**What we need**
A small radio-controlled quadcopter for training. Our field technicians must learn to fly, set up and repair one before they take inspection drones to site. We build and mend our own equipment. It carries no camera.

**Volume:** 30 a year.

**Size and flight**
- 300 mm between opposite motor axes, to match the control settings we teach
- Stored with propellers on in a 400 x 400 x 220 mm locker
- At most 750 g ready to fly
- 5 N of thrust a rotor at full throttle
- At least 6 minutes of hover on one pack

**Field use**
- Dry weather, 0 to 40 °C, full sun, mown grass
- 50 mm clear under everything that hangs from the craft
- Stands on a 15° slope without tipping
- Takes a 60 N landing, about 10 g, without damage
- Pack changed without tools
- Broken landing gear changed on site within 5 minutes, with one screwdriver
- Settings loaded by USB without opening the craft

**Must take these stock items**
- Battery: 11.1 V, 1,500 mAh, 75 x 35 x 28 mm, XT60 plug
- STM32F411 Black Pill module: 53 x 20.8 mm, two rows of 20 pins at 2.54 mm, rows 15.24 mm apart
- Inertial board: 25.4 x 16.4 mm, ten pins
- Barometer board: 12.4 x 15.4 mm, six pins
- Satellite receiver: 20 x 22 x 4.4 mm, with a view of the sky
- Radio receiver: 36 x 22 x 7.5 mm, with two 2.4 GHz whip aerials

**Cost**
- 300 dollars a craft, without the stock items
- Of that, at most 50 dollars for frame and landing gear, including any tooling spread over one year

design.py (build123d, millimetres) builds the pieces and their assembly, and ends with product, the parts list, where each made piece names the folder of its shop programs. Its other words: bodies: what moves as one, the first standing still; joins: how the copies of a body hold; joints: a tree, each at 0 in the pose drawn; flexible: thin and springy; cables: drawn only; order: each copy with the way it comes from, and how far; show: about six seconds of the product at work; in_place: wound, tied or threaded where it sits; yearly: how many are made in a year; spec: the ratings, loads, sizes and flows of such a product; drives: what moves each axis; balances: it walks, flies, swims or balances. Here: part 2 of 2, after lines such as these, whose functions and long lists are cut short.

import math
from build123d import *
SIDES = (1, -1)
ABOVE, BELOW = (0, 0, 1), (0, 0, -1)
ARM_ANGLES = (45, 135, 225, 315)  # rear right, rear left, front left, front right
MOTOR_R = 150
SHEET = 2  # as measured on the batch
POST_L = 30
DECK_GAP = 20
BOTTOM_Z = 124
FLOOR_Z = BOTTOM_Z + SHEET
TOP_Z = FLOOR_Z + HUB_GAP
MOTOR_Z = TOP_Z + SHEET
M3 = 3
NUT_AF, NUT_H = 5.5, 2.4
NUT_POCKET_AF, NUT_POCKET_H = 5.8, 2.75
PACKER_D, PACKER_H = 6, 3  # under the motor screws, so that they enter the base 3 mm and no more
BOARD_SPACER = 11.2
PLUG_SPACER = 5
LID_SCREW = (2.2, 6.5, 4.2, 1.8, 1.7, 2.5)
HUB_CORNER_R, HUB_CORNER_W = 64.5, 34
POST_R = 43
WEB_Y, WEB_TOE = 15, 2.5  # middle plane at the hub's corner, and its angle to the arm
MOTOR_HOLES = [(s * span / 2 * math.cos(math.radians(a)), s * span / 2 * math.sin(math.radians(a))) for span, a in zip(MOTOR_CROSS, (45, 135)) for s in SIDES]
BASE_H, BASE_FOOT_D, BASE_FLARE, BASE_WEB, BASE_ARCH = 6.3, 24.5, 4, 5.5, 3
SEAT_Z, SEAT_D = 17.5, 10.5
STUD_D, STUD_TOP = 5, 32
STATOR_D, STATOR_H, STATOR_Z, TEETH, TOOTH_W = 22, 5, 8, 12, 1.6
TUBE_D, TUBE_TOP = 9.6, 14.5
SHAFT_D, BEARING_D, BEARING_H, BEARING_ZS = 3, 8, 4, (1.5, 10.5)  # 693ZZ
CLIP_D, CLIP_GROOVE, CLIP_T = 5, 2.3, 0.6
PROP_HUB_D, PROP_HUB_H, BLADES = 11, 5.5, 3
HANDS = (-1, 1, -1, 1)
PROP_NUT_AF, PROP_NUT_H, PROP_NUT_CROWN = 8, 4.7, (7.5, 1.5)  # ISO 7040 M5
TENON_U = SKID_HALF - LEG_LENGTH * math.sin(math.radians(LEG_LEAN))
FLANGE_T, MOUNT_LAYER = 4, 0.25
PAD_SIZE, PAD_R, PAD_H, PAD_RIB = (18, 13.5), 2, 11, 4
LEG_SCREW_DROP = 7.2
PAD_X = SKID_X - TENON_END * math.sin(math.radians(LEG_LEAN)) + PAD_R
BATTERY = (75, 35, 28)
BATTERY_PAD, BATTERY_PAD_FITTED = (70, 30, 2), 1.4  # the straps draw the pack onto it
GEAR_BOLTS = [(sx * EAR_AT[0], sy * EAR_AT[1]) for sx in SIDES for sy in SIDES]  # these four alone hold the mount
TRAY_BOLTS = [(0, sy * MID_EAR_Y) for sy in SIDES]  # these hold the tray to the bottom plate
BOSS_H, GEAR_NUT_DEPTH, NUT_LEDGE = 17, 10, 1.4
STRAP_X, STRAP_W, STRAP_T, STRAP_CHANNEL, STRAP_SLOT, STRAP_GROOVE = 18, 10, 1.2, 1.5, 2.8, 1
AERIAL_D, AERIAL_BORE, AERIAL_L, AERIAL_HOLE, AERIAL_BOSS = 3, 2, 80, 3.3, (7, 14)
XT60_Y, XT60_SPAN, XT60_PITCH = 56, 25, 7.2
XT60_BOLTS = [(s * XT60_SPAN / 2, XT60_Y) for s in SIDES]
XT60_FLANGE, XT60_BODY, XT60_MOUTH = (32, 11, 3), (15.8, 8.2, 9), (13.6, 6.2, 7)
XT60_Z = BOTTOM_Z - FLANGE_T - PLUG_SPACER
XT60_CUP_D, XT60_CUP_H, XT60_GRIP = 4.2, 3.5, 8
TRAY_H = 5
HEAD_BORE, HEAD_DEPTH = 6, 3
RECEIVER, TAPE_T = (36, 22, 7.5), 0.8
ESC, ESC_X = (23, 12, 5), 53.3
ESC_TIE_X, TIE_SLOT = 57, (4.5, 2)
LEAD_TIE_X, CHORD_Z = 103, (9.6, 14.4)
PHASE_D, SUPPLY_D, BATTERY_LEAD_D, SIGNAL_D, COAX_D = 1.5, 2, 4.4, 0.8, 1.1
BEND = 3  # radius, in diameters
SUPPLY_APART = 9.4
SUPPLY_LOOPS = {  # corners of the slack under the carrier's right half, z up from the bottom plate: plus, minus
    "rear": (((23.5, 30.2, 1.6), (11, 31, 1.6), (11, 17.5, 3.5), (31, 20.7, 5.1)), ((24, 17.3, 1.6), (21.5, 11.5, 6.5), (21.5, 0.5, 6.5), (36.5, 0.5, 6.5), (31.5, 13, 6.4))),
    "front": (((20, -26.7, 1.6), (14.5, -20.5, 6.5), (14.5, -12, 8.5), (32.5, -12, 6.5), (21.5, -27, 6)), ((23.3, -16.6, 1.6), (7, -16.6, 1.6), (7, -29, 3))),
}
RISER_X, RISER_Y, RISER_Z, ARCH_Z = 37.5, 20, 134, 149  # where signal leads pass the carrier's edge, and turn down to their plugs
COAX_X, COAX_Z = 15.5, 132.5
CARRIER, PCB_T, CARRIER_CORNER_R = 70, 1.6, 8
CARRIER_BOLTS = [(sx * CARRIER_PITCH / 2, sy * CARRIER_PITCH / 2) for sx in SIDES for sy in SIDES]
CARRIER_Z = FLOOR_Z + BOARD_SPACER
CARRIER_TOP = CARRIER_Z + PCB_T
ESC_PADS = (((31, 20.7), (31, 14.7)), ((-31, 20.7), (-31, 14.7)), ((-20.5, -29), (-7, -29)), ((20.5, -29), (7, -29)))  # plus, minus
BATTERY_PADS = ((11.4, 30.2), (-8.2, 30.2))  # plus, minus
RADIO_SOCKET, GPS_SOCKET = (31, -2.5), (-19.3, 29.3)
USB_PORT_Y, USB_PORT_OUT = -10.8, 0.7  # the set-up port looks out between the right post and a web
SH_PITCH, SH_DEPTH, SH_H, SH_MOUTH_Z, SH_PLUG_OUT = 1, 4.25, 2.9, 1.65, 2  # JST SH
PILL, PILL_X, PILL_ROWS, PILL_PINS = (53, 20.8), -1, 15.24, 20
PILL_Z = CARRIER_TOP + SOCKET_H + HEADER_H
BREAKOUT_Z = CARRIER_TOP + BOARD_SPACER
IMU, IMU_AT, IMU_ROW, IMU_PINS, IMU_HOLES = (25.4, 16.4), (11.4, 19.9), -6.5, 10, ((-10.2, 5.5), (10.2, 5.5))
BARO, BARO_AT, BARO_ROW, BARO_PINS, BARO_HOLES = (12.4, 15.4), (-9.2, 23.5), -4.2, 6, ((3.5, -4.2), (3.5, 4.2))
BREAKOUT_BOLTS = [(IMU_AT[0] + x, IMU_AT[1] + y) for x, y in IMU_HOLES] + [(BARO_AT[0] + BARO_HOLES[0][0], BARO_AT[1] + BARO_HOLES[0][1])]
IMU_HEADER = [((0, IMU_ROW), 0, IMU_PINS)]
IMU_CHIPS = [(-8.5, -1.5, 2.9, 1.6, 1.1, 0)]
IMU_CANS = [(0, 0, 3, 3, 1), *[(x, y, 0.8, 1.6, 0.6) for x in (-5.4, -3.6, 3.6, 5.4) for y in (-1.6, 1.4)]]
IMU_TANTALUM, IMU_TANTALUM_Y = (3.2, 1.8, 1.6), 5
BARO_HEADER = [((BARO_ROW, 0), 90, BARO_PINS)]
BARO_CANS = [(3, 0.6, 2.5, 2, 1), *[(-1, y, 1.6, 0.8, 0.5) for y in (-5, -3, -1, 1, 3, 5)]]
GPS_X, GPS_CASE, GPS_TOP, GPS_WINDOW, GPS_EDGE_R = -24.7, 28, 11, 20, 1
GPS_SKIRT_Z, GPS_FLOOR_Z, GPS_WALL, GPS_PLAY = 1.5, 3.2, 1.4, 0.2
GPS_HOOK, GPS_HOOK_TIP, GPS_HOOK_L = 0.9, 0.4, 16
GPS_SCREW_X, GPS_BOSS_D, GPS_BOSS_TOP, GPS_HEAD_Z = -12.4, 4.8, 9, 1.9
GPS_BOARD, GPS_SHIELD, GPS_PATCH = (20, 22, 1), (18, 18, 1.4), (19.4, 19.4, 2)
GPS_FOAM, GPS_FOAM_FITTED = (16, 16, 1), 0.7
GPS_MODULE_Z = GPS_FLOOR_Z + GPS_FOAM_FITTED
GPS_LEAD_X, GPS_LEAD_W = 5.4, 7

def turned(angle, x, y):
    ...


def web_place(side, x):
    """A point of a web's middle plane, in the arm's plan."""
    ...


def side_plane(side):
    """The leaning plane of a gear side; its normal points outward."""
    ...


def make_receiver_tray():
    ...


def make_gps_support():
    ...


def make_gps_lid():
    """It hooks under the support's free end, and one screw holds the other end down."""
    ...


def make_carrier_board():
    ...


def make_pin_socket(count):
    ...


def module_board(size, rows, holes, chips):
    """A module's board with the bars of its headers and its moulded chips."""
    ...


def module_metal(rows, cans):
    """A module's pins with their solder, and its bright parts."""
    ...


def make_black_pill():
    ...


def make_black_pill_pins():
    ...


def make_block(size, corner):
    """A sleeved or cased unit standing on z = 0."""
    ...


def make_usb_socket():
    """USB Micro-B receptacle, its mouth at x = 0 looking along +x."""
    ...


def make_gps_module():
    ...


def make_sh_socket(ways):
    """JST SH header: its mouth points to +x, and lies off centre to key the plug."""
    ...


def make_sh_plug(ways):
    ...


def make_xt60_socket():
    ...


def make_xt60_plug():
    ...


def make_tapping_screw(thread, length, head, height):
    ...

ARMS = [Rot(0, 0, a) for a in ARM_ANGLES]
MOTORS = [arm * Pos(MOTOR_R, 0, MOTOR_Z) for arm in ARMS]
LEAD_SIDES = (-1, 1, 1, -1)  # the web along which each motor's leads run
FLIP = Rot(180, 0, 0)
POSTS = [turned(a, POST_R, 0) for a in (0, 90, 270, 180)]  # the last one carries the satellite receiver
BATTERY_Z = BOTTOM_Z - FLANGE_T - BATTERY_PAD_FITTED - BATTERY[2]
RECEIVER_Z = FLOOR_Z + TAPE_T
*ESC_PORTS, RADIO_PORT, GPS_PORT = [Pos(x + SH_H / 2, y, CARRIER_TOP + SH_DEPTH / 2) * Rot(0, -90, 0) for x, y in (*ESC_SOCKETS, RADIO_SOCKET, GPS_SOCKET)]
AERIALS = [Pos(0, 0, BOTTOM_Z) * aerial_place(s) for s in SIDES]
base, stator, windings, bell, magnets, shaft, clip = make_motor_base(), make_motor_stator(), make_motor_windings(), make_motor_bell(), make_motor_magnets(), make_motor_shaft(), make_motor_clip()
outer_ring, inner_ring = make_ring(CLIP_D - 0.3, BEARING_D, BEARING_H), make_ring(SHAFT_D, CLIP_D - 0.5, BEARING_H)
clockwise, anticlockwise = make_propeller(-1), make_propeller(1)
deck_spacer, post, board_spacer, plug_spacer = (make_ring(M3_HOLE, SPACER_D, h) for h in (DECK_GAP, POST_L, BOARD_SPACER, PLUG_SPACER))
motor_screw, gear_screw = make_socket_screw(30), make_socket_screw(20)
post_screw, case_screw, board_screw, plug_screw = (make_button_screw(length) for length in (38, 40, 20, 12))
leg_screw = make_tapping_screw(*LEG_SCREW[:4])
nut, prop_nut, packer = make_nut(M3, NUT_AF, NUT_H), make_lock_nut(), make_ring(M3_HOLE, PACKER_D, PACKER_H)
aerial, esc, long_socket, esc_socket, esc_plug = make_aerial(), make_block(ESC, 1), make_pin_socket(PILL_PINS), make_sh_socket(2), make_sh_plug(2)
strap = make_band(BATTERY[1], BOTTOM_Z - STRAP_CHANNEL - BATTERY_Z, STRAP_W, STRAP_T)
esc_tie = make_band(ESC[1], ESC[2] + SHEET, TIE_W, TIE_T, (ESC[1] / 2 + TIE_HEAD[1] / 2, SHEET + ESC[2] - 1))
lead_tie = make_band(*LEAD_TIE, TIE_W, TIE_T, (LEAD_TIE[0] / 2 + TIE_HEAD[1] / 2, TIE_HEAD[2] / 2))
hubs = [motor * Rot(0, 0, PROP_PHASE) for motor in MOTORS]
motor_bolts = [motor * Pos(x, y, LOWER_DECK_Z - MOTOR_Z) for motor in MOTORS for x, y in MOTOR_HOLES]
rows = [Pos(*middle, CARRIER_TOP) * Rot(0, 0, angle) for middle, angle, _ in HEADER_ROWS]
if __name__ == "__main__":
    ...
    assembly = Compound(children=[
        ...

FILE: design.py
        Pos(0, 0, FLOOR_Z) * make_receiver_tray(),  # Receiver tray-1
        Pos(GPS_X, 0, MOTOR_Z) * make_gps_support(),  # GPS support-1
        Pos(GPS_X, 0, MOTOR_Z) * make_gps_lid(),  # GPS lid-1
        Pos(GPS_X, 0, MOTOR_Z + GPS_MODULE_Z) * make_gps_module(),  # GPS module-1
        Pos(GPS_X, 0, MOTOR_Z + GPS_MODULE_Z - GPS_FOAM[2]) * make_block(GPS_FOAM, 0.1),  # GPS pad-1
        Pos(GPS_X + GPS_SCREW_X, 0, MOTOR_Z + GPS_HEAD_Z) * FLIP * make_tapping_screw(*LID_SCREW[:4]),  # Lid screw-1
        Pos(0, 0, CARRIER_Z) * make_carrier_board(),  # Carrier board-1
        *[row * long_socket for row in rows[:2]],  # Black Pill socket
        rows[2] * make_pin_socket(IMU_PINS),  # IMU socket-1
        rows[3] * make_pin_socket(BARO_PINS),  # Barometer socket-1
        Pos(PILL_X, 0, PILL_Z) * make_black_pill(),  # Black Pill-1
        Pos(PILL_X, 0, PILL_Z) * make_black_pill_pins(),  # Black Pill pins-1
        Pos(*IMU_AT, BREAKOUT_Z) * module_board(IMU, IMU_HEADER, IMU_HOLES, IMU_CHIPS),  # IMU-1
        Pos(*IMU_AT, BREAKOUT_Z) * module_metal(IMU_HEADER, IMU_CANS),  # IMU pins-1
        Pos(IMU_AT[0], IMU_AT[1] + IMU_TANTALUM_Y, BREAKOUT_Z + PCB_T) * make_block(IMU_TANTALUM, 0.2),  # IMU capacitor-1
        Pos(*BARO_AT, BREAKOUT_Z) * module_board(BARO, BARO_HEADER, BARO_HOLES, ()),  # Barometer-1
        Pos(*BARO_AT, BREAKOUT_Z) * module_metal(BARO_HEADER, BARO_CANS),  # Barometer pins-1
        *[port * esc_socket for port in ESC_PORTS],  # Signal socket
        *[port * esc_plug for port in ESC_PORTS],  # Signal plug
        RADIO_PORT * make_sh_socket(3),  # Radio socket-1
        RADIO_PORT * make_sh_plug(3),  # Radio plug-1
        Pos(CARRIER / 2 + USB_PORT_OUT, USB_PORT_Y, CARRIER_TOP) * make_usb_socket(),  # USB socket-1
        GPS_PORT * make_sh_socket(6),  # GPS socket-1
        GPS_PORT * make_sh_plug(6),  # GPS plug-1
        Pos(0, 0, FLOOR_Z) * make_block((RECEIVER[0] - 2, RECEIVER[1] - 2, TAPE_T), 0.1),  # Foam tape-1
        Pos(0, 0, RECEIVER_Z) * make_block(RECEIVER, 1),  # Radio receiver-1
        *[place * aerial for place in AERIALS],  # Aerial
        *[arm * Pos(ESC_X, 0, FLOOR_Z) * esc for arm in ARMS],  # Speed controller
        *[arm * Pos(ESC_TIE_X, 0, BOTTOM_Z) * esc_tie for arm in ARMS],  # Controller tie
        *[arm * web_place(s, LEAD_TIE_X) * Pos(0, -s * PHASE_D / 2, FLOOR_Z + CHORD_Z[0]) * Rot(0, 0, 90 + 90 * s) * lead_tie for arm, s in zip(ARMS, LEAD_SIDES)],  # Lead tie
        Pos(0, 0, BATTERY_Z) * make_block(BATTERY, 2),  # Battery-1
        Pos(0, 0, BOTTOM_Z - FLANGE_T - BATTERY_PAD[2]) * make_block(BATTERY_PAD, 0.1),  # Battery pad-1
        *[Pos(s * STRAP_X, 0, BATTERY_Z) * strap for s in SIDES],  # Battery strap
        Pos(0, XT60_Y, XT60_Z) * make_xt60_socket(),  # Battery socket-1
        Pos(0, XT60_Y, XT60_Z - XT60_BODY[2]) * make_xt60_plug(),  # Battery plug-1
        *[motor * base for motor in MOTORS],  # Motor base
        *[motor * stator for motor in MOTORS],  # Motor stator
        *[motor * windings for motor in MOTORS],  # Motor windings
        *[motor * Pos(0, 0, z) * outer_ring for motor in MOTORS for z in BEARING_ZS],  # Motor bearing outer
        *[motor * Pos(0, 0, z) * inner_ring for motor in MOTORS for z in BEARING_ZS],  # Motor bearing inner
        *[hub * bell for hub in hubs],  # Motor bell
        *[hub * magnets for hub in hubs],  # Motor magnets
        *[hub * shaft for hub, hand in zip(hubs, HANDS) if hand < 0],  # Motor shaft LH
        *[hub * shaft for hub, hand in zip(hubs, HANDS) if hand > 0],  # Motor shaft RH
        *[hub * Pos(0, 0, BEARING_ZS[0] - CLIP_T) * clip for hub in hubs],  # Motor clip
        *[hub * Pos(0, 0, SEAT_Z) * clockwise for hub, hand in zip(hubs, HANDS) if hand < 0],  # Propeller CW
        *[hub * Pos(0, 0, SEAT_Z) * anticlockwise for hub, hand in zip(hubs, HANDS) if hand > 0],  # Propeller CCW
        *[hub * Pos(0, 0, SEAT_Z + PROP_HUB_H) * prop_nut for hub, hand in zip(hubs, HANDS) if hand < 0],  # Propeller nut LH
        *[hub * Pos(0, 0, SEAT_Z + PROP_HUB_H) * prop_nut for hub, hand in zip(hubs, HANDS) if hand > 0],  # Propeller nut RH
        *[bolt * Pos(0, 0, SHEET) * deck_spacer for bolt in motor_bolts],  # Deck spacer
        *[bolt * FLIP * packer for bolt in motor_bolts],  # Motor packer
        *[bolt * Pos(0, 0, -PACKER_H) * FLIP * motor_screw for bolt in motor_bolts],  # Motor screw
        *[Pos(x, y, FLOOR_Z) * post for x, y in POSTS],  # Hub spacer
        *[Pos(x, y, MOTOR_Z) * post_screw for x, y in POSTS[:-1]],  # Post screw
        Pos(*POSTS[-1], MOTOR_Z + GPS_FLOOR_Z) * case_screw,  # Case screw-1
        *[Pos(x, y, BOTTOM_Z - NUT_H) * Rot(0, 0, 0 if abs(y) > abs(x) else 30) * nut for x, y in POSTS],  # Post nut
        *[Pos(x, y, FLOOR_Z + TRAY_H - HEAD_DEPTH) * gear_screw for x, y in GEAR_BOLTS + TRAY_BOLTS],  # Gear screw
        *[Pos(x, y, BOTTOM_Z - GEAR_NUT_DEPTH - NUT_H) * Rot(0, 0, 30) * nut for x, y in GEAR_BOLTS],  # Gear nut
        *[Pos(x, y, BOTTOM_Z - NUT_H) * nut for x, y in TRAY_BOLTS],  # Gear nut
        *[Pos(sx * (PAD_X + PAD_SIZE[0] / 2), sy * TENON_U, BOTTOM_Z - LEG_SCREW_DROP) * Rot(0, sx * 90, 0) * leg_screw for sx in SIDES for sy in SIDES],  # Leg screw
        *[Pos(x, y, z) * board_spacer for bolts, z in ((CARRIER_BOLTS, FLOOR_Z), (BREAKOUT_BOLTS, CARRIER_TOP)) for x, y in bolts],  # Board spacer
        *[Pos(x, y, z) * board_screw for bolts, z in ((CARRIER_BOLTS, CARRIER_TOP), (BREAKOUT_BOLTS, BREAKOUT_Z + PCB_T)) for x, y in bolts],  # Board screw
        *[Pos(x, y, z - NUT_H) * nut for bolts, z in ((CARRIER_BOLTS, BOTTOM_Z), (BREAKOUT_BOLTS, CARRIER_Z)) for x, y in bolts],  # Board nut
        *[Pos(x, y, XT60_Z) * plug_spacer for x, y in XT60_BOLTS],  # Socket spacer
        *[Pos(x, y, XT60_Z - XT60_FLANGE[2]) * FLIP * plug_screw for x, y in XT60_BOLTS],  # Socket screw
        *[Pos(x, y, BOTTOM_Z - NUT_POCKET_H) * nut for x, y in XT60_BOLTS],  # Socket nut
    ])


def names(piece, *numbers):
    return [f"{piece}-{n}" for n in numbers]


def run(piece, count, k=0):
    """The k-th set of so many copies."""
    return names(piece, *range(k * count + 1, (k + 1) * count + 1))


def put(copies, way=ABOVE, travel=40):
    return {"put": copies, "from": list(way), "travel": travel}


def handed(piece, k):
    """A clockwise rotor has a left-hand thread, so that the propeller's drag tightens its nut."""
    return f"{piece} {'LH' if HANDS[k] < 0 else 'RH'}-{k // 2 + 1}"


def rotor_parts(k):
    return [*run("Motor bearing inner", 2, k), handed("Motor shaft", k), *[f"Motor {part}-{k + 1}" for part in ("bell", "magnets", "clip")]]


def stator_parts(k):
    return [*run("Motor bearing outer", 2, k), *[f"Motor {part}-{k + 1}" for part in ("base", "stator", "windings")]]


def arm_steps(k):
    """The screws stand head down and pilot packers, decks and spacers. They are turned into the motor
    until they seat, and a quarter turn more: about 180 N each, which the nylon bears."""
    return [
        {"put": run("Motor screw", 4, k)},
        put(run("Motor packer", 4, k)),
        put([f"Motor deck-{2 * k + 1}"]),
        put(run("Deck spacer", 4, k)),
        put(run("Arm web", 2, k)),
        put([f"Motor deck-{2 * k + 2}"]),
        put(stator_parts(k) + rotor_parts(k)),
    ]


def cable(d, colour, *points):
    """A lead through points of the frame, each with its direction."""
    return {"d": d, "finish": f"{colour} rubber", "through": [["frame", [round(v, 2) for v in at], [round(v, 3) for v in way]] for at, way in points]}


def on_arm(k, at, way):
    return (*turned(ARM_ANGLES[k], *at[:2]), at[2]), (*turned(ARM_ANGLES[k], *way[:2]), way[2])


def bent(d, colour, *corners):
    """A lead in straight runs, with an even bend at each corner."""
    corners = [Vector(corner) for corner in corners]
    ways = [(end - start).normalized() for start, end in zip(corners, corners[1:])]
    points = [(corners[0], ways[0])]
    for corner, before, after in zip(corners[1:], ways, ways[1:]):
        half = math.radians(before.get_angle(after)) / 2
        setback, cut = BEND * d * math.tan(half), BEND * d * (1 / math.cos(half) - 1)
        points += [(corner - before * setback, before), (corner + (after - before).normalized() * cut, (before + after).normalized()), (corner + after * setback, after)]
    return cable(d, colour, *points, (corners[-1], ways[-1]))


def plug_end(socket, n):
    """Where a core enters the back of a JST plug, n ways from its middle."""
    return tuple((socket * Pos(SH_DEPTH / 2 + SH_PLUG_OUT, n * SH_PITCH, SH_MOUTH_Z)).position), tuple(-socket.x_axis.direction)


def phase_lead(k, n):
    """From a speed controller along the web's lower chord, and up through the deck's slot into the motor."""
    s = LEAD_SIDES[k]
    beside = lambda x: s * (WEB_Y - (x - HUB_CORNER_R) * math.tan(math.radians(WEB_TOE)) - (SHEET + PHASE_D) / 2 - 0.05)
    toe, stack = -s * math.tan(math.radians(WEB_TOE)), FLOOR_Z + sum(CHORD_Z) / 2 - n * (PHASE_D + 0.05)
    return cable(PHASE_D, "black", *[on_arm(k, *p) for p in (
        ((ESC_X + ESC[0] / 2, s * 3 * n, FLOOR_Z + ESC[2] / 2), (1, 0, 0)),
        ((78, s * (7.5 + 2 * n), stack - 5.5 + n), (1, s * 0.6, 0.35)),
        ((92, beside(92), stack - 1.3), (1, toe, 0.17)),
        ((LEAD_TIE_X, beside(LEAD_TIE_X), stack), (1, toe, 0)),
        ((110, beside(110), stack + 0.4), (1, toe, 0.1)),
        ((123, s * (6 + 2 * n), stack + 6 + n), (0.6, -s * 0.6, 0.8)),
        ((127.5, s * 2 * n, TOP_Z - 3.5), (0.15, 0, 1)),
        ((134.5, s * 2 * n, MOTOR_Z + 1.5), (1, 0, 0.1)),
        ((MOTOR_R - TUBE_D / 2 - 1.7, s * 1.6 * n, MOTOR_Z + 1.7), (1, 0, 0)),
    )])


def to_plug(port, n, riser_x):
    """The last corners of a core that has risen beside the carrier: over its edge and down into the plug."""
    x, y, z = plug_end(port, n)[0]
    return (riser_x, y, ARCH_Z), (x, y, ARCH_Z), (x, y, z)


def controller_leads(k):
    """The supply pair lies in loops under the carrier, which lifts 20 mm on them; the signal pair is plugged in from above."""
    sx, sy = (math.copysign(1, v) for v in turned(ARM_ANGLES[k], 1, 0))
    end, low = ESC_X - ESC[0] / 2, FLOOR_Z + 1.6
    start = lambda x, y, z: on_arm(k, (x, sx * sy * y, z), ABOVE)[0]  # +y is the side toward the front or rear post
    loops = SUPPLY_LOOPS["rear" if sy > 0 else "front"]
    return [
        *[bent(SUPPLY_D, colour, start(end, s * SUPPLY_APART / 2, low), *[(sx * x, y, FLOOR_Z + z) for x, y, z in loop], (*pad, CARRIER_Z))
          for s, colour, loop, pad in zip(SIDES, ("red", "black"), loops, ESC_PADS[k])],
        *[bent(SIGNAL_D, colour, *[start(x, -SUPPLY_APART / 2, low + 2.2 + n) for x in (end, end - 3.5)], (sx * (RISER_X - n), sy * RISER_Y, RISER_Z + n),
               *to_plug(ESC_PORTS[k], n, sx * (RISER_X - n)))
          for n, colour in ((-0.5, "grey"), (0.5, "black"))],
    ]


def radio_lead(n, colour):
    y = RADIO_SOCKET[1] + n * SH_PITCH
    return bent(SIGNAL_D, colour, (RECEIVER[0] / 2, y, COAX_Z), (RISER_X, y, COAX_Z), *to_plug(RADIO_PORT, n, RISER_X))


def gps_lead(n, colour):
    """One core from the module, through the lid's rear wall and down to the carrier."""
    x, z = GPS_X + GPS_LEAD_X + n * SH_PITCH, MOTOR_Z + GPS_MODULE_Z + GPS_SHIELD[2] / 2
    return cable(SIGNAL_D, colour, ((x, GPS_SHIELD[1] / 2, z), (0, 1, 0)), ((x, GPS_CASE / 2 + 1, z), (0, 1, 0)),
                 ((x - 0.3 * n, GPS_CASE / 2 + 10 + 0.7 * n, TOP_Z - 1), (0, 0.6, -1)), plug_end(GPS_PORT, n))


def aerial_lead(s, place):
    """From the receiver over the bottom plate's rear edge, and down the guide tube."""
    along = lambda z: (place * Pos(0, 0, z)).position
    return bent(COAX_D, "grey", (s * COAX_X, RECEIVER[1] / 2, COAX_Z), (s * COAX_X, CARRIER / 2 + 5, COAX_Z), along(9), along(2 - AERIAL_L))


def battery_leads(s, colour):
    """One pole from the pack to its plug, and from the socket over the bottom plate's rear edge to the carrier."""
    x, back, radius = s * XT60_PITCH / 2, XT60_Z - XT60_BODY[2] - XT60_GRIP, BEND * BATTERY_LEAD_D
    (pad_x, pad_y), cup = BATTERY_PADS[s < 0], XT60_Z + XT60_CUP_H
    turn, z = -BATTERY[0] / 2 - radius - 1, BATTERY_Z + 7 - 2.5 * s
    return [
        bent(BATTERY_LEAD_D, colour, (-BATTERY[0] / 2, 0, z), (turn, 0, z), (turn, 27, z - 10), (x, XT60_Y, z - 18), (x, XT60_Y, back)),
        bent(BATTERY_LEAD_D, colour, (x, XT60_Y, cup), (x, XT60_Y, cup + radius + 0.3), (pad_x, pad_y + 4.5, cup + radius + 0.3), (pad_x, pad_y, CARRIER_Z)),
    ]


ROTORS = [f"rotor {k + 1}" for k in range(4)]
PROPELLERS = [f"Propeller {'CW' if hand < 0 else 'CCW'}-{k // 2 + 1}" for k, hand in enumerate(HANDS)]
CARBON = {"material": "phenolic laminate", "finish": "#3a3a3c plastic"}
WHITE = {"material": "ASA", "finish": "white plastic"}
MOTOR = "brushless outrunner motor 2205, 2300 KV, 11.1 V 20 A, shaft M5"
BLACK_PILL = "STM32F411 Black Pill module, 5 V, with pin headers"
INERTIAL = "MPU-6500 inertial breakout, 3.3 V, with pin header"
BAROMETER = "BMP280 barometer breakout, 3.3 V, with pin header"
PATCH = "with nylon locking patch"
KT = 60 / (2 * math.pi * 2300)  # N m for each ampere


def spacer(length):
    return {"bought": f"round spacer M3 x {length}, bore 3.2, outside 5, nylon", "material": "PA6", "finish": "white plastic"}


def long_screw(length):
    return {"bought": f"button head socket screw M3 x {length} {PATCH}", "material": "steel", "finish": "blackened steel",
            "threads": [{"male": True, "d": M3, "pitch": 0.5, "from": [0, 0, 0], "to": [0, 0, -length]}]}


def connector(name, grams, finish="black plastic"):
    return {"bought": name, "material": "PA6", "finish": finish, "grams": grams}


product = {
    "name": "Black Pill quadcopter",
    "yearly": 30,
    "pieces": {
        "Bottom plate": {"folder": "bottom_plate", **CARBON},
        "Top plate": {"folder": "top_plate", **CARBON},
        "Arm web": {"folder": "arm_web", **CARBON},
        "Motor deck": {"folder": "motor_deck", **CARBON},
        "Gear mount": {"folder": "gear_mount", **WHITE},
        "Gear side": {"folder": "gear_side", "material": "PETG", "finish": "white plastic"},
        "Receiver tray": {"folder": "receiver_tray", **WHITE},
        "GPS support": {"folder": "gps_support", **WHITE},
        "GPS lid": {"folder": "gps_lid", **WHITE},
        "Carrier board": {"folder": "carrier_board", "material": "FR4", "finish": "green solder mask"},
        "GPS module": {"bought": "GNSS receiver and compass module 20 x 22, 5 V 50 mA, patch antenna", "material": "ceramic on FR4", "finish": "#2a2a2a plastic", "grams": 8},
        "GPS pad": {"bought": "self-adhesive foam pad 16 x 16 x 1", "material": "foam", "finish": "black rubber", "grams": 0.05},
        "Black Pill socket": connector("socket strip, 20 ways at 2.54 mm, 3 A", 0.85),
        "IMU socket": connector("socket strip, 10 ways at 2.54 mm, 3 A", 0.43),
        "Barometer socket": connector("socket strip, 6 ways at 2.54 mm, 3 A", 0.26),
        "Black Pill": {"bought": BLACK_PILL, "material": "FR4", "finish": "black plastic", "grams": 4.5},
        "Black Pill pins": {"bought": BLACK_PILL, "material": "brass", "finish": "tin", "grams": 2.5},
        "IMU": {"bought": INERTIAL, "material": "FR4", "finish": "#14148c plastic", "grams": 1.6},
        "IMU pins": {"bought": INERTIAL, "material": "brass", "finish": "tin", "grams": 0.5},
        "IMU capacitor": {"bought": INERTIAL, "material": "epoxy", "finish": "#d8cc20 plastic", "grams": 0.03},
        "Barometer": {"bought": BAROMETER, "material": "FR4", "finish": "#8a5cd0 plastic", "grams": 0.7},
        "Barometer pins": {"bought": BAROMETER, "material": "brass", "finish": "tin", "grams": 0.3},
        "Signal socket": connector("JST SH socket, 2 ways, top entry, 1 A", 0.05),
        "Signal plug": connector("JST SH plug, 2 ways, 1 A", 0.04),
        "Radio socket": connector("JST SH socket, 3 ways, top entry, 1 A", 0.06),
        "Radio plug": connector("JST SH plug, 3 ways, 1 A", 0.05),
        "GPS socket": connector("JST SH socket, 6 ways, top entry, 1 A", 0.1),
        "GPS plug": connector("JST SH plug, 6 ways, 1 A", 0.08),
        "USB socket": {"bought": "USB Micro-B receptacle for a board, with through-hole shell legs, 5 V 1 A", "material": "stainless steel", "finish": "tin", "grams": 0.25},
        "Foam tape": {"bought": "double-sided foam tape pad 34 x 20 x 0.8", "material": "foam", "finish": "black rubber", "grams": 0.3},
        "Radio receiver": {"bought": "2.4 GHz radio receiver, serial output, 5 V 30 mA", "material": "ABS", "finish": "black plastic", "grams": 6},
        "Aerial": {"bought": "2.4 GHz whip antenna on a coaxial lead, with capped nylon guide tube 3 x 80", "material": "PA6", "finish": "white plastic", "grams": 0.9},
        "Speed controller": {"bought": "brushless speed controller 20 A, 7.4 to 16.8 V, sleeved, with leads", "material": "FR4", "finish": "black plastic", "grams": 8},
        "Controller tie": {"bought": "cable tie 2.5 x 100, nylon, 80 N", "material": "pa66", "finish": "black plastic", "grams": 0.2, "flexible": True},
        "Lead tie": {"bought": "cable tie 2.5 x 100, nylon, 80 N", "material": "pa66", "finish": "black plastic", "grams": 0.1, "flexible": True},
        "Battery": {"bought": "lithium polymer flight pack 3S, 11.1 V, 1500 mAh, 120 C, with leads", "material": "lithium polymer", "finish": "light grey plastic", "grams": 130},
        "Battery pad": {"bought": "self-adhesive foam pad 70 x 30 x 2", "material": "foam", "finish": "black rubber", "grams": 0.6},
        "Battery strap": {"bought": "hook-and-loop strap 10 x 170", "material": "fabric", "finish": "white fabric", "grams": 1.5, "flexible": True},
        "Battery socket": connector("XT60 panel socket, 2 poles, 60 A", 5, "yellow plastic"),
        "Battery plug": connector("XT60 plug, 2 poles, 60 A", 3.5, "yellow plastic"),
        "Motor base": {"bought": MOTOR, "material": "aluminium 7075", "finish": "#8c1a1e anodised", "grams": 4,
                       "threads": [{"male": False, "d": M3, "pitch": 0.5, "from": [x, y, 0], "to": [x, y, BASE_WEB]} for x, y in MOTOR_HOLES]},
        "Motor stator": {"bought": MOTOR, "material": "silicon steel", "finish": "blackened steel", "grams": 6},
        "Motor windings": {"bought": MOTOR, "material": "copper", "finish": "copper", "grams": 4.8},
        "Motor bearing outer": {"bought": MOTOR, "material": "bearing steel", "finish": "steel", "grams": 0.6},
        "Motor bearing inner": {"bought": MOTOR, "material": "bearing steel", "finish": "steel", "grams": 0.2},
        "Motor bell": {"bought": MOTOR, "material": "aluminium and steel", "finish": "black paint", "grams": 6},
        "Motor magnets": {"bought": MOTOR, "material": "neodymium", "finish": "nickel", "grams": 4.5},
        **{f"Motor shaft {hand}": {"bought": MOTOR, "material": "stainless steel", "finish": "stainless steel", "grams": 3,
                                   "threads": [{"male": True, "d": STUD_D, "pitch": 0.8, "left": hand == "LH", "from": [0, 0, SEAT_Z + 3], "to": [0, 0, STUD_TOP]}]} for hand in ("LH", "RH")},
        "Motor clip": {"bought": MOTOR, "material": "spring steel", "finish": "blackened steel", "grams": 0.05},
        "Propeller CW": {"bought": "propeller 5030, three blades, clockwise, bore 5", "material": "PC", "finish": "#222222 plastic", "grams": 3.5},
        "Propeller CCW": {"bought": "propeller 5030, three blades, anticlockwise, bore 5", "material": "PC", "finish": "#222222 plastic", "grams": 3.5},
        "Propeller nut LH": {"bought": "nylon-insert lock nut M5, left-hand thread", "material": "steel", "finish": "zinc steel",
                             "threads": [{"male": False, "d": STUD_D, "pitch": 0.8, "left": True, "from": [0, 0, 0], "to": [0, 0, PROP_NUT_H]}]},
        "Propeller nut RH": {"bought": "ISO7040 M5"},
        "Deck spacer": spacer(DECK_GAP),
        "Hub spacer": spacer(POST_L),
        "Board spacer": spacer(BOARD_SPACER),
        "Socket spacer": spacer(PLUG_SPACER),
        "Motor packer": {"bought": "aluminium round spacer M3 x 3, plain, outside 6", "material": "aluminium", "finish": "aluminium"},
        "Motor screw": {"bought": f"ISO4762 M3x30 {PATCH}", "finish": "stainless steel"},
        "Gear screw": {"bought": f"ISO4762 M3x20 {PATCH}", "finish": "blackened steel"},
        "Post screw": long_screw(38),  # fills its nut and ends inside the gear mount
        "Case screw": long_screw(40),
        "Board screw": {"bought": f"ISO7380 M3x20 {PATCH}", "finish": "blackened steel"},
        "Socket screw": {"bought": f"ISO7380 M3x12 {PATCH}", "finish": "blackened steel"},
        "Leg screw": {"bought": "TAPPING 2.9x13", "finish": "stainless steel"},
        "Lid screw": {"bought": "TAPPING 2.2x6.5", "finish": "stainless steel"},
        **{f"{use} nut": {"bought": "ISO4032 M3"} for use in ("Post", "Gear", "Board", "Socket")},
    },
    "bodies": {"frame": ["Bottom plate-1"], **{ROTORS[k]: [*rotor_parts(k), PROPELLERS[k], handed("Propeller nut", k)] for k in range(4)}},

    "joins": [
        ["GPS pad-1", "GPS module-1", "glue"],
        ["Battery pad-1", "Gear mount-1", "glue"],
        *[[web, plate, "press"] for k in range(4) for web in run("Arm web", 2, k) for plate in ("Bottom plate-1", *run("Motor deck", 2, k))],
        ["IMU capacitor-1", "IMU-1", "solder"],
        *[[aerial, "Gear mount-1", "glue"] for aerial in run("Aerial", 2)],
        ["Foam tape-1", "Bottom plate-1", "glue"],
        ["Radio receiver-1", "Foam tape-1", "glue"],
        *[[socket, "Carrier board-1", "solder"] for socket in (*run("Black Pill socket", 2), "IMU socket-1", "Barometer socket-1", *run("Signal socket", 4), "Radio socket-1", "GPS socket-1", "USB socket-1")],
        # Pins and plugs are held by sprung contacts, and pull out by hand
        *[["Black Pill pins-1", socket, "press"] for socket in run("Black Pill socket", 2)],
        *[[f"{module} pins-1", f"{module} socket-1", "press"] for module in ("IMU", "Barometer")],
        *[[plug, plug.replace("plug", "socket"), "press"] for plug in (*run("Signal plug", 4), "Radio plug-1", "GPS plug-1", "Battery plug-1")],
        *[[f"Controller tie-{k + 1}", held, "tie"] for k in range(4) for held in (f"Speed controller-{k + 1}", "Bottom plate-1")],
        *[[f"Lead tie-{k + 1}", f"Arm web-{2 * k + 1 + (s < 0)}", "tie"] for k, s in enumerate(LEAD_SIDES)],
        *[[strap, held, "tie"] for strap in run("Battery strap", 2) for held in ("Battery-1", "Gear mount-1")],  # closed by hook and loop
    ],
    "joints": [{"name": ROTORS[k], "type": "hinge", "on": "frame", "moves": ROTORS[k], "at": [*turned(a, MOTOR_R, 0), MOTOR_Z + STATOR_Z], "axis": [0, 0, 1]} for k, a in enumerate(ARM_ANGLES)],
    # Direct drive: 12 A for good and the controller's 20 A for short; 2300 rpm a volt on 11.1 V.
    "drives": [{"joint": ROTORS[k], "by": [f"Motor base-{k + 1}", f"Motor bell-{k + 1}"], "rated": round(12 * KT, 3), "peak": round(20 * KT, 3), "speed": 153000, "brake": False} for k in range(4)],
    "balances": True,
    # Rails: battery 11.1 V (12.6 V full): pack, 12 AWG, XT60, 12 AWG, the carrier's planes. Full throttle (5 N a rotor) takes 4 x 12 = 48 A
    #        of the plug's 60; the controllers' 4 x 20 = 80 A flow only for the tenths of a second in which the rotors speed up.
    #        5 V, 2 A: the carrier's step-down converter, behind a 2 A fuse, for the Black Pill, radio receiver, GPS module and buzzer.
    #        Converter and USB socket each feed it through a Schottky diode, so that USB power never reaches the motors' rail.
    #        3.3 V, 0.6 A: the carrier's linear regulator, for the IMU, the barometer and the bus pull-ups.
    # The motors' supply has no fuse, as is usual on a multirotor. The carrier measures the pack and sounds the buzzer when it runs low;
    #        the pack is charged and balanced off the craft.
    # Motors 1 to 4: a 20 A speed controller each, on an 18 AWG pair from the carrier's pads, with three 20 AWG phase leads,
    #        and a signal pair from the Black Pill's PB0, PB1, PB4 and PB5. They run sensorless and brake electrically.
    # Sensors: IMU on SPI1 and barometer on I2C1, through their sockets; GPS module on UART1 and I2C1, by a six-way lead.
    # Plugs: way 1 of every JST socket lies toward the front. Controllers: signal (grey), ground (black). Radio: 5 V (red), ground (black),
    #        signal (white). GPS: 5 V (red), ground (black), then the module's TX, RX, SCL and SDA (white).
    # Set-up: the carrier's USB socket, on the Black Pill's PA11 and PA12. The module's own port faces a post and serves on the bench only.
    #        A TVS array (USBLC6-2SC6) at the socket clamps both data lines and VBUS to ground.
    # Stop: the transmitter's arming switch or the failsafe, through the receiver's three-way lead on UART2; the XT60 cuts everything.
    "cables": [
        *battery_leads(1, "red"),
        *battery_leads(-1, "black"),
        *[lead for k in range(4) for lead in controller_leads(k)],
        *[phase_lead(k, n) for k in range(4) for n in (-1, 0, 1)],
        *[radio_lead(n, colour) for n, colour in zip((-1, 0, 1), ("red", "black", "white"))],
        *[gps_lead(n - 2.5, colour) for n, colour in enumerate(("red", "black", "white", "white", "white", "white"))],
        *[aerial_lead(s, place) for s, place in zip(SIDES, AERIALS)],
    ],
    "order": [
        {"put": ["Bottom plate-1"]},  # flat on the bench; each arm is pressed in, and stays
        *[step for k in range(4) for step in ({"group": f"arm {k + 1}", "steps": arm_steps(k)}, put([f"@arm {k + 1}"]))],
        {"group": "gear", "steps": [
            {"put": ["Gear mount-1"]},
            *[put([f"Gear side-{n + 1}"], -side_plane(s).y_dir, 25) for n, s in enumerate(SIDES)],
            *[put(run("Leg screw", 2, n), (s, 0, 0)) for n, s in enumerate(SIDES)],  # a broken side is changed by these two alone
            *[put(run("Gear nut", 2, n), (-s, 0, 0), 15) for n, s in enumerate(SIDES)],
            put([*run("Gear nut", 2, 2), *run("Post nut", 4), *run("Board nut", 4), *run("Socket nut", 2)]),
            put(["Battery pad-1"], BELOW),
            *[put([f"Aerial-{n + 1}"], -place.z_axis.direction, 25) for n, place in enumerate(AERIALS)],
            {"put": run("Battery strap", 2), "in_place": "threaded"},
        ]},
        put(["@gear"], BELOW),  # it comes off again by the four outer gear screws and the two socket screws
        put(["Receiver tray-1"]),
        put(run("Gear screw", 6)),
        put(["Foam tape-1"]),
        put(["Radio receiver-1"]),  # its whips are pushed down the guide tubes
        put(run("Board spacer", 4)),
        {"group": "flight controller", "steps": [
            {"put": ["Carrier board-1"]},
            put([*run("Black Pill socket", 2), "IMU socket-1", "Barometer socket-1", "GPS socket-1", *run("Signal socket", 4), "Radio socket-1", "USB socket-1"]),
            # Here, on the bench and before the modules cover any pad, the controllers' and the battery socket's leads are soldered in.
            put(names("Board spacer", 5, 6, 7)),
            put(["Black Pill-1", "Black Pill pins-1"]),
            put(["IMU-1", "IMU pins-1", "IMU capacitor-1"]),
            put(["Barometer-1", "Barometer pins-1"]),
            put(names("Board screw", 5, 6, 7)),
            put(names("Board nut", 5, 6, 7), BELOW),
        ]},
        put(["@flight controller", *run("Speed controller", 4)]),  # lowered together, as one harness
        put(run("Socket spacer", 2), BELOW),
        {"put": ["Battery socket-1"], "path": [[0, 15, 0], [0, 0, 40]]},  # on its leads, down behind the mount and into the notch
        put(run("Socket screw", 2), BELOW),
        put(run("Board screw", 4)),
        {"put": run("Controller tie", 4), "in_place": "tied"},
        put([*run("Signal plug", 4), "Radio plug-1"], travel=25),
        {"put": run("Lead tie", 4), "in_place": "tied"},  # the phase leads are soldered in the open arm roots
        put(["Top plate-1"]),
        {"group": "satellite receiver", "steps": [
            {"put": ["GPS lid-1"]},
            put(["GPS module-1"], BELOW),
            put(["GPS pad-1"], BELOW),
            {"put": ["GPS support-1"], "path": [[-GPS_HOOK, 0, 0], [0, 0, -20]]},
            put(["Lid screw-1"], BELOW),
        ]},
        put(["@satellite receiver"]),
        # Each post is held in place while its bolt goes through; the bolts close the pinch, and take a quarter turn more.
        *[step for post, bolt, (x, y) in zip(run("Hub spacer", 4), (*run("Post screw", 3), "Case screw-1"), POSTS)
          for step in (put([post], (round(x / POST_R), round(y / POST_R), 0), 30), put([bolt], travel=50))],
        put(["GPS plug-1"]),
        put(["Battery-1"], BELOW, 130),
        put(PROPELLERS),  # only after the motors' directions and the failsafe have been tried
        put([handed("Propeller nut", k) for k in range(4)]),
        put(["Battery plug-1"], BELOW),  # last, with hands clear of the propellers
    ],
    "show": [
        {"move": {rotor: hand * 360 for rotor, hand in zip(ROTORS, HANDS)}, "seconds": 1.5},
        {"move": {rotor: hand * 2160 for rotor, hand in zip(ROTORS, HANDS)}, "seconds": 2.5, "steady": True},
        {"move": {rotor: hand * (3600 + 360 * hand) for rotor, hand in zip(ROTORS, HANDS)}, "seconds": 2, "steady": True},
    ],
    "spec": {
        "grams": 610,
        "volts": 11.1,
        "loads": [
            *[{"on": f"Motor base-{k + 1}", "newtons": 5, "way": [0, 0, 1]} for k in range(4)],  # full thrust
            {"on": "Bottom plate-1", "newtons": 60, "way": [0, 0, -1]},  # a landing at 10 g
        ],
    },
}
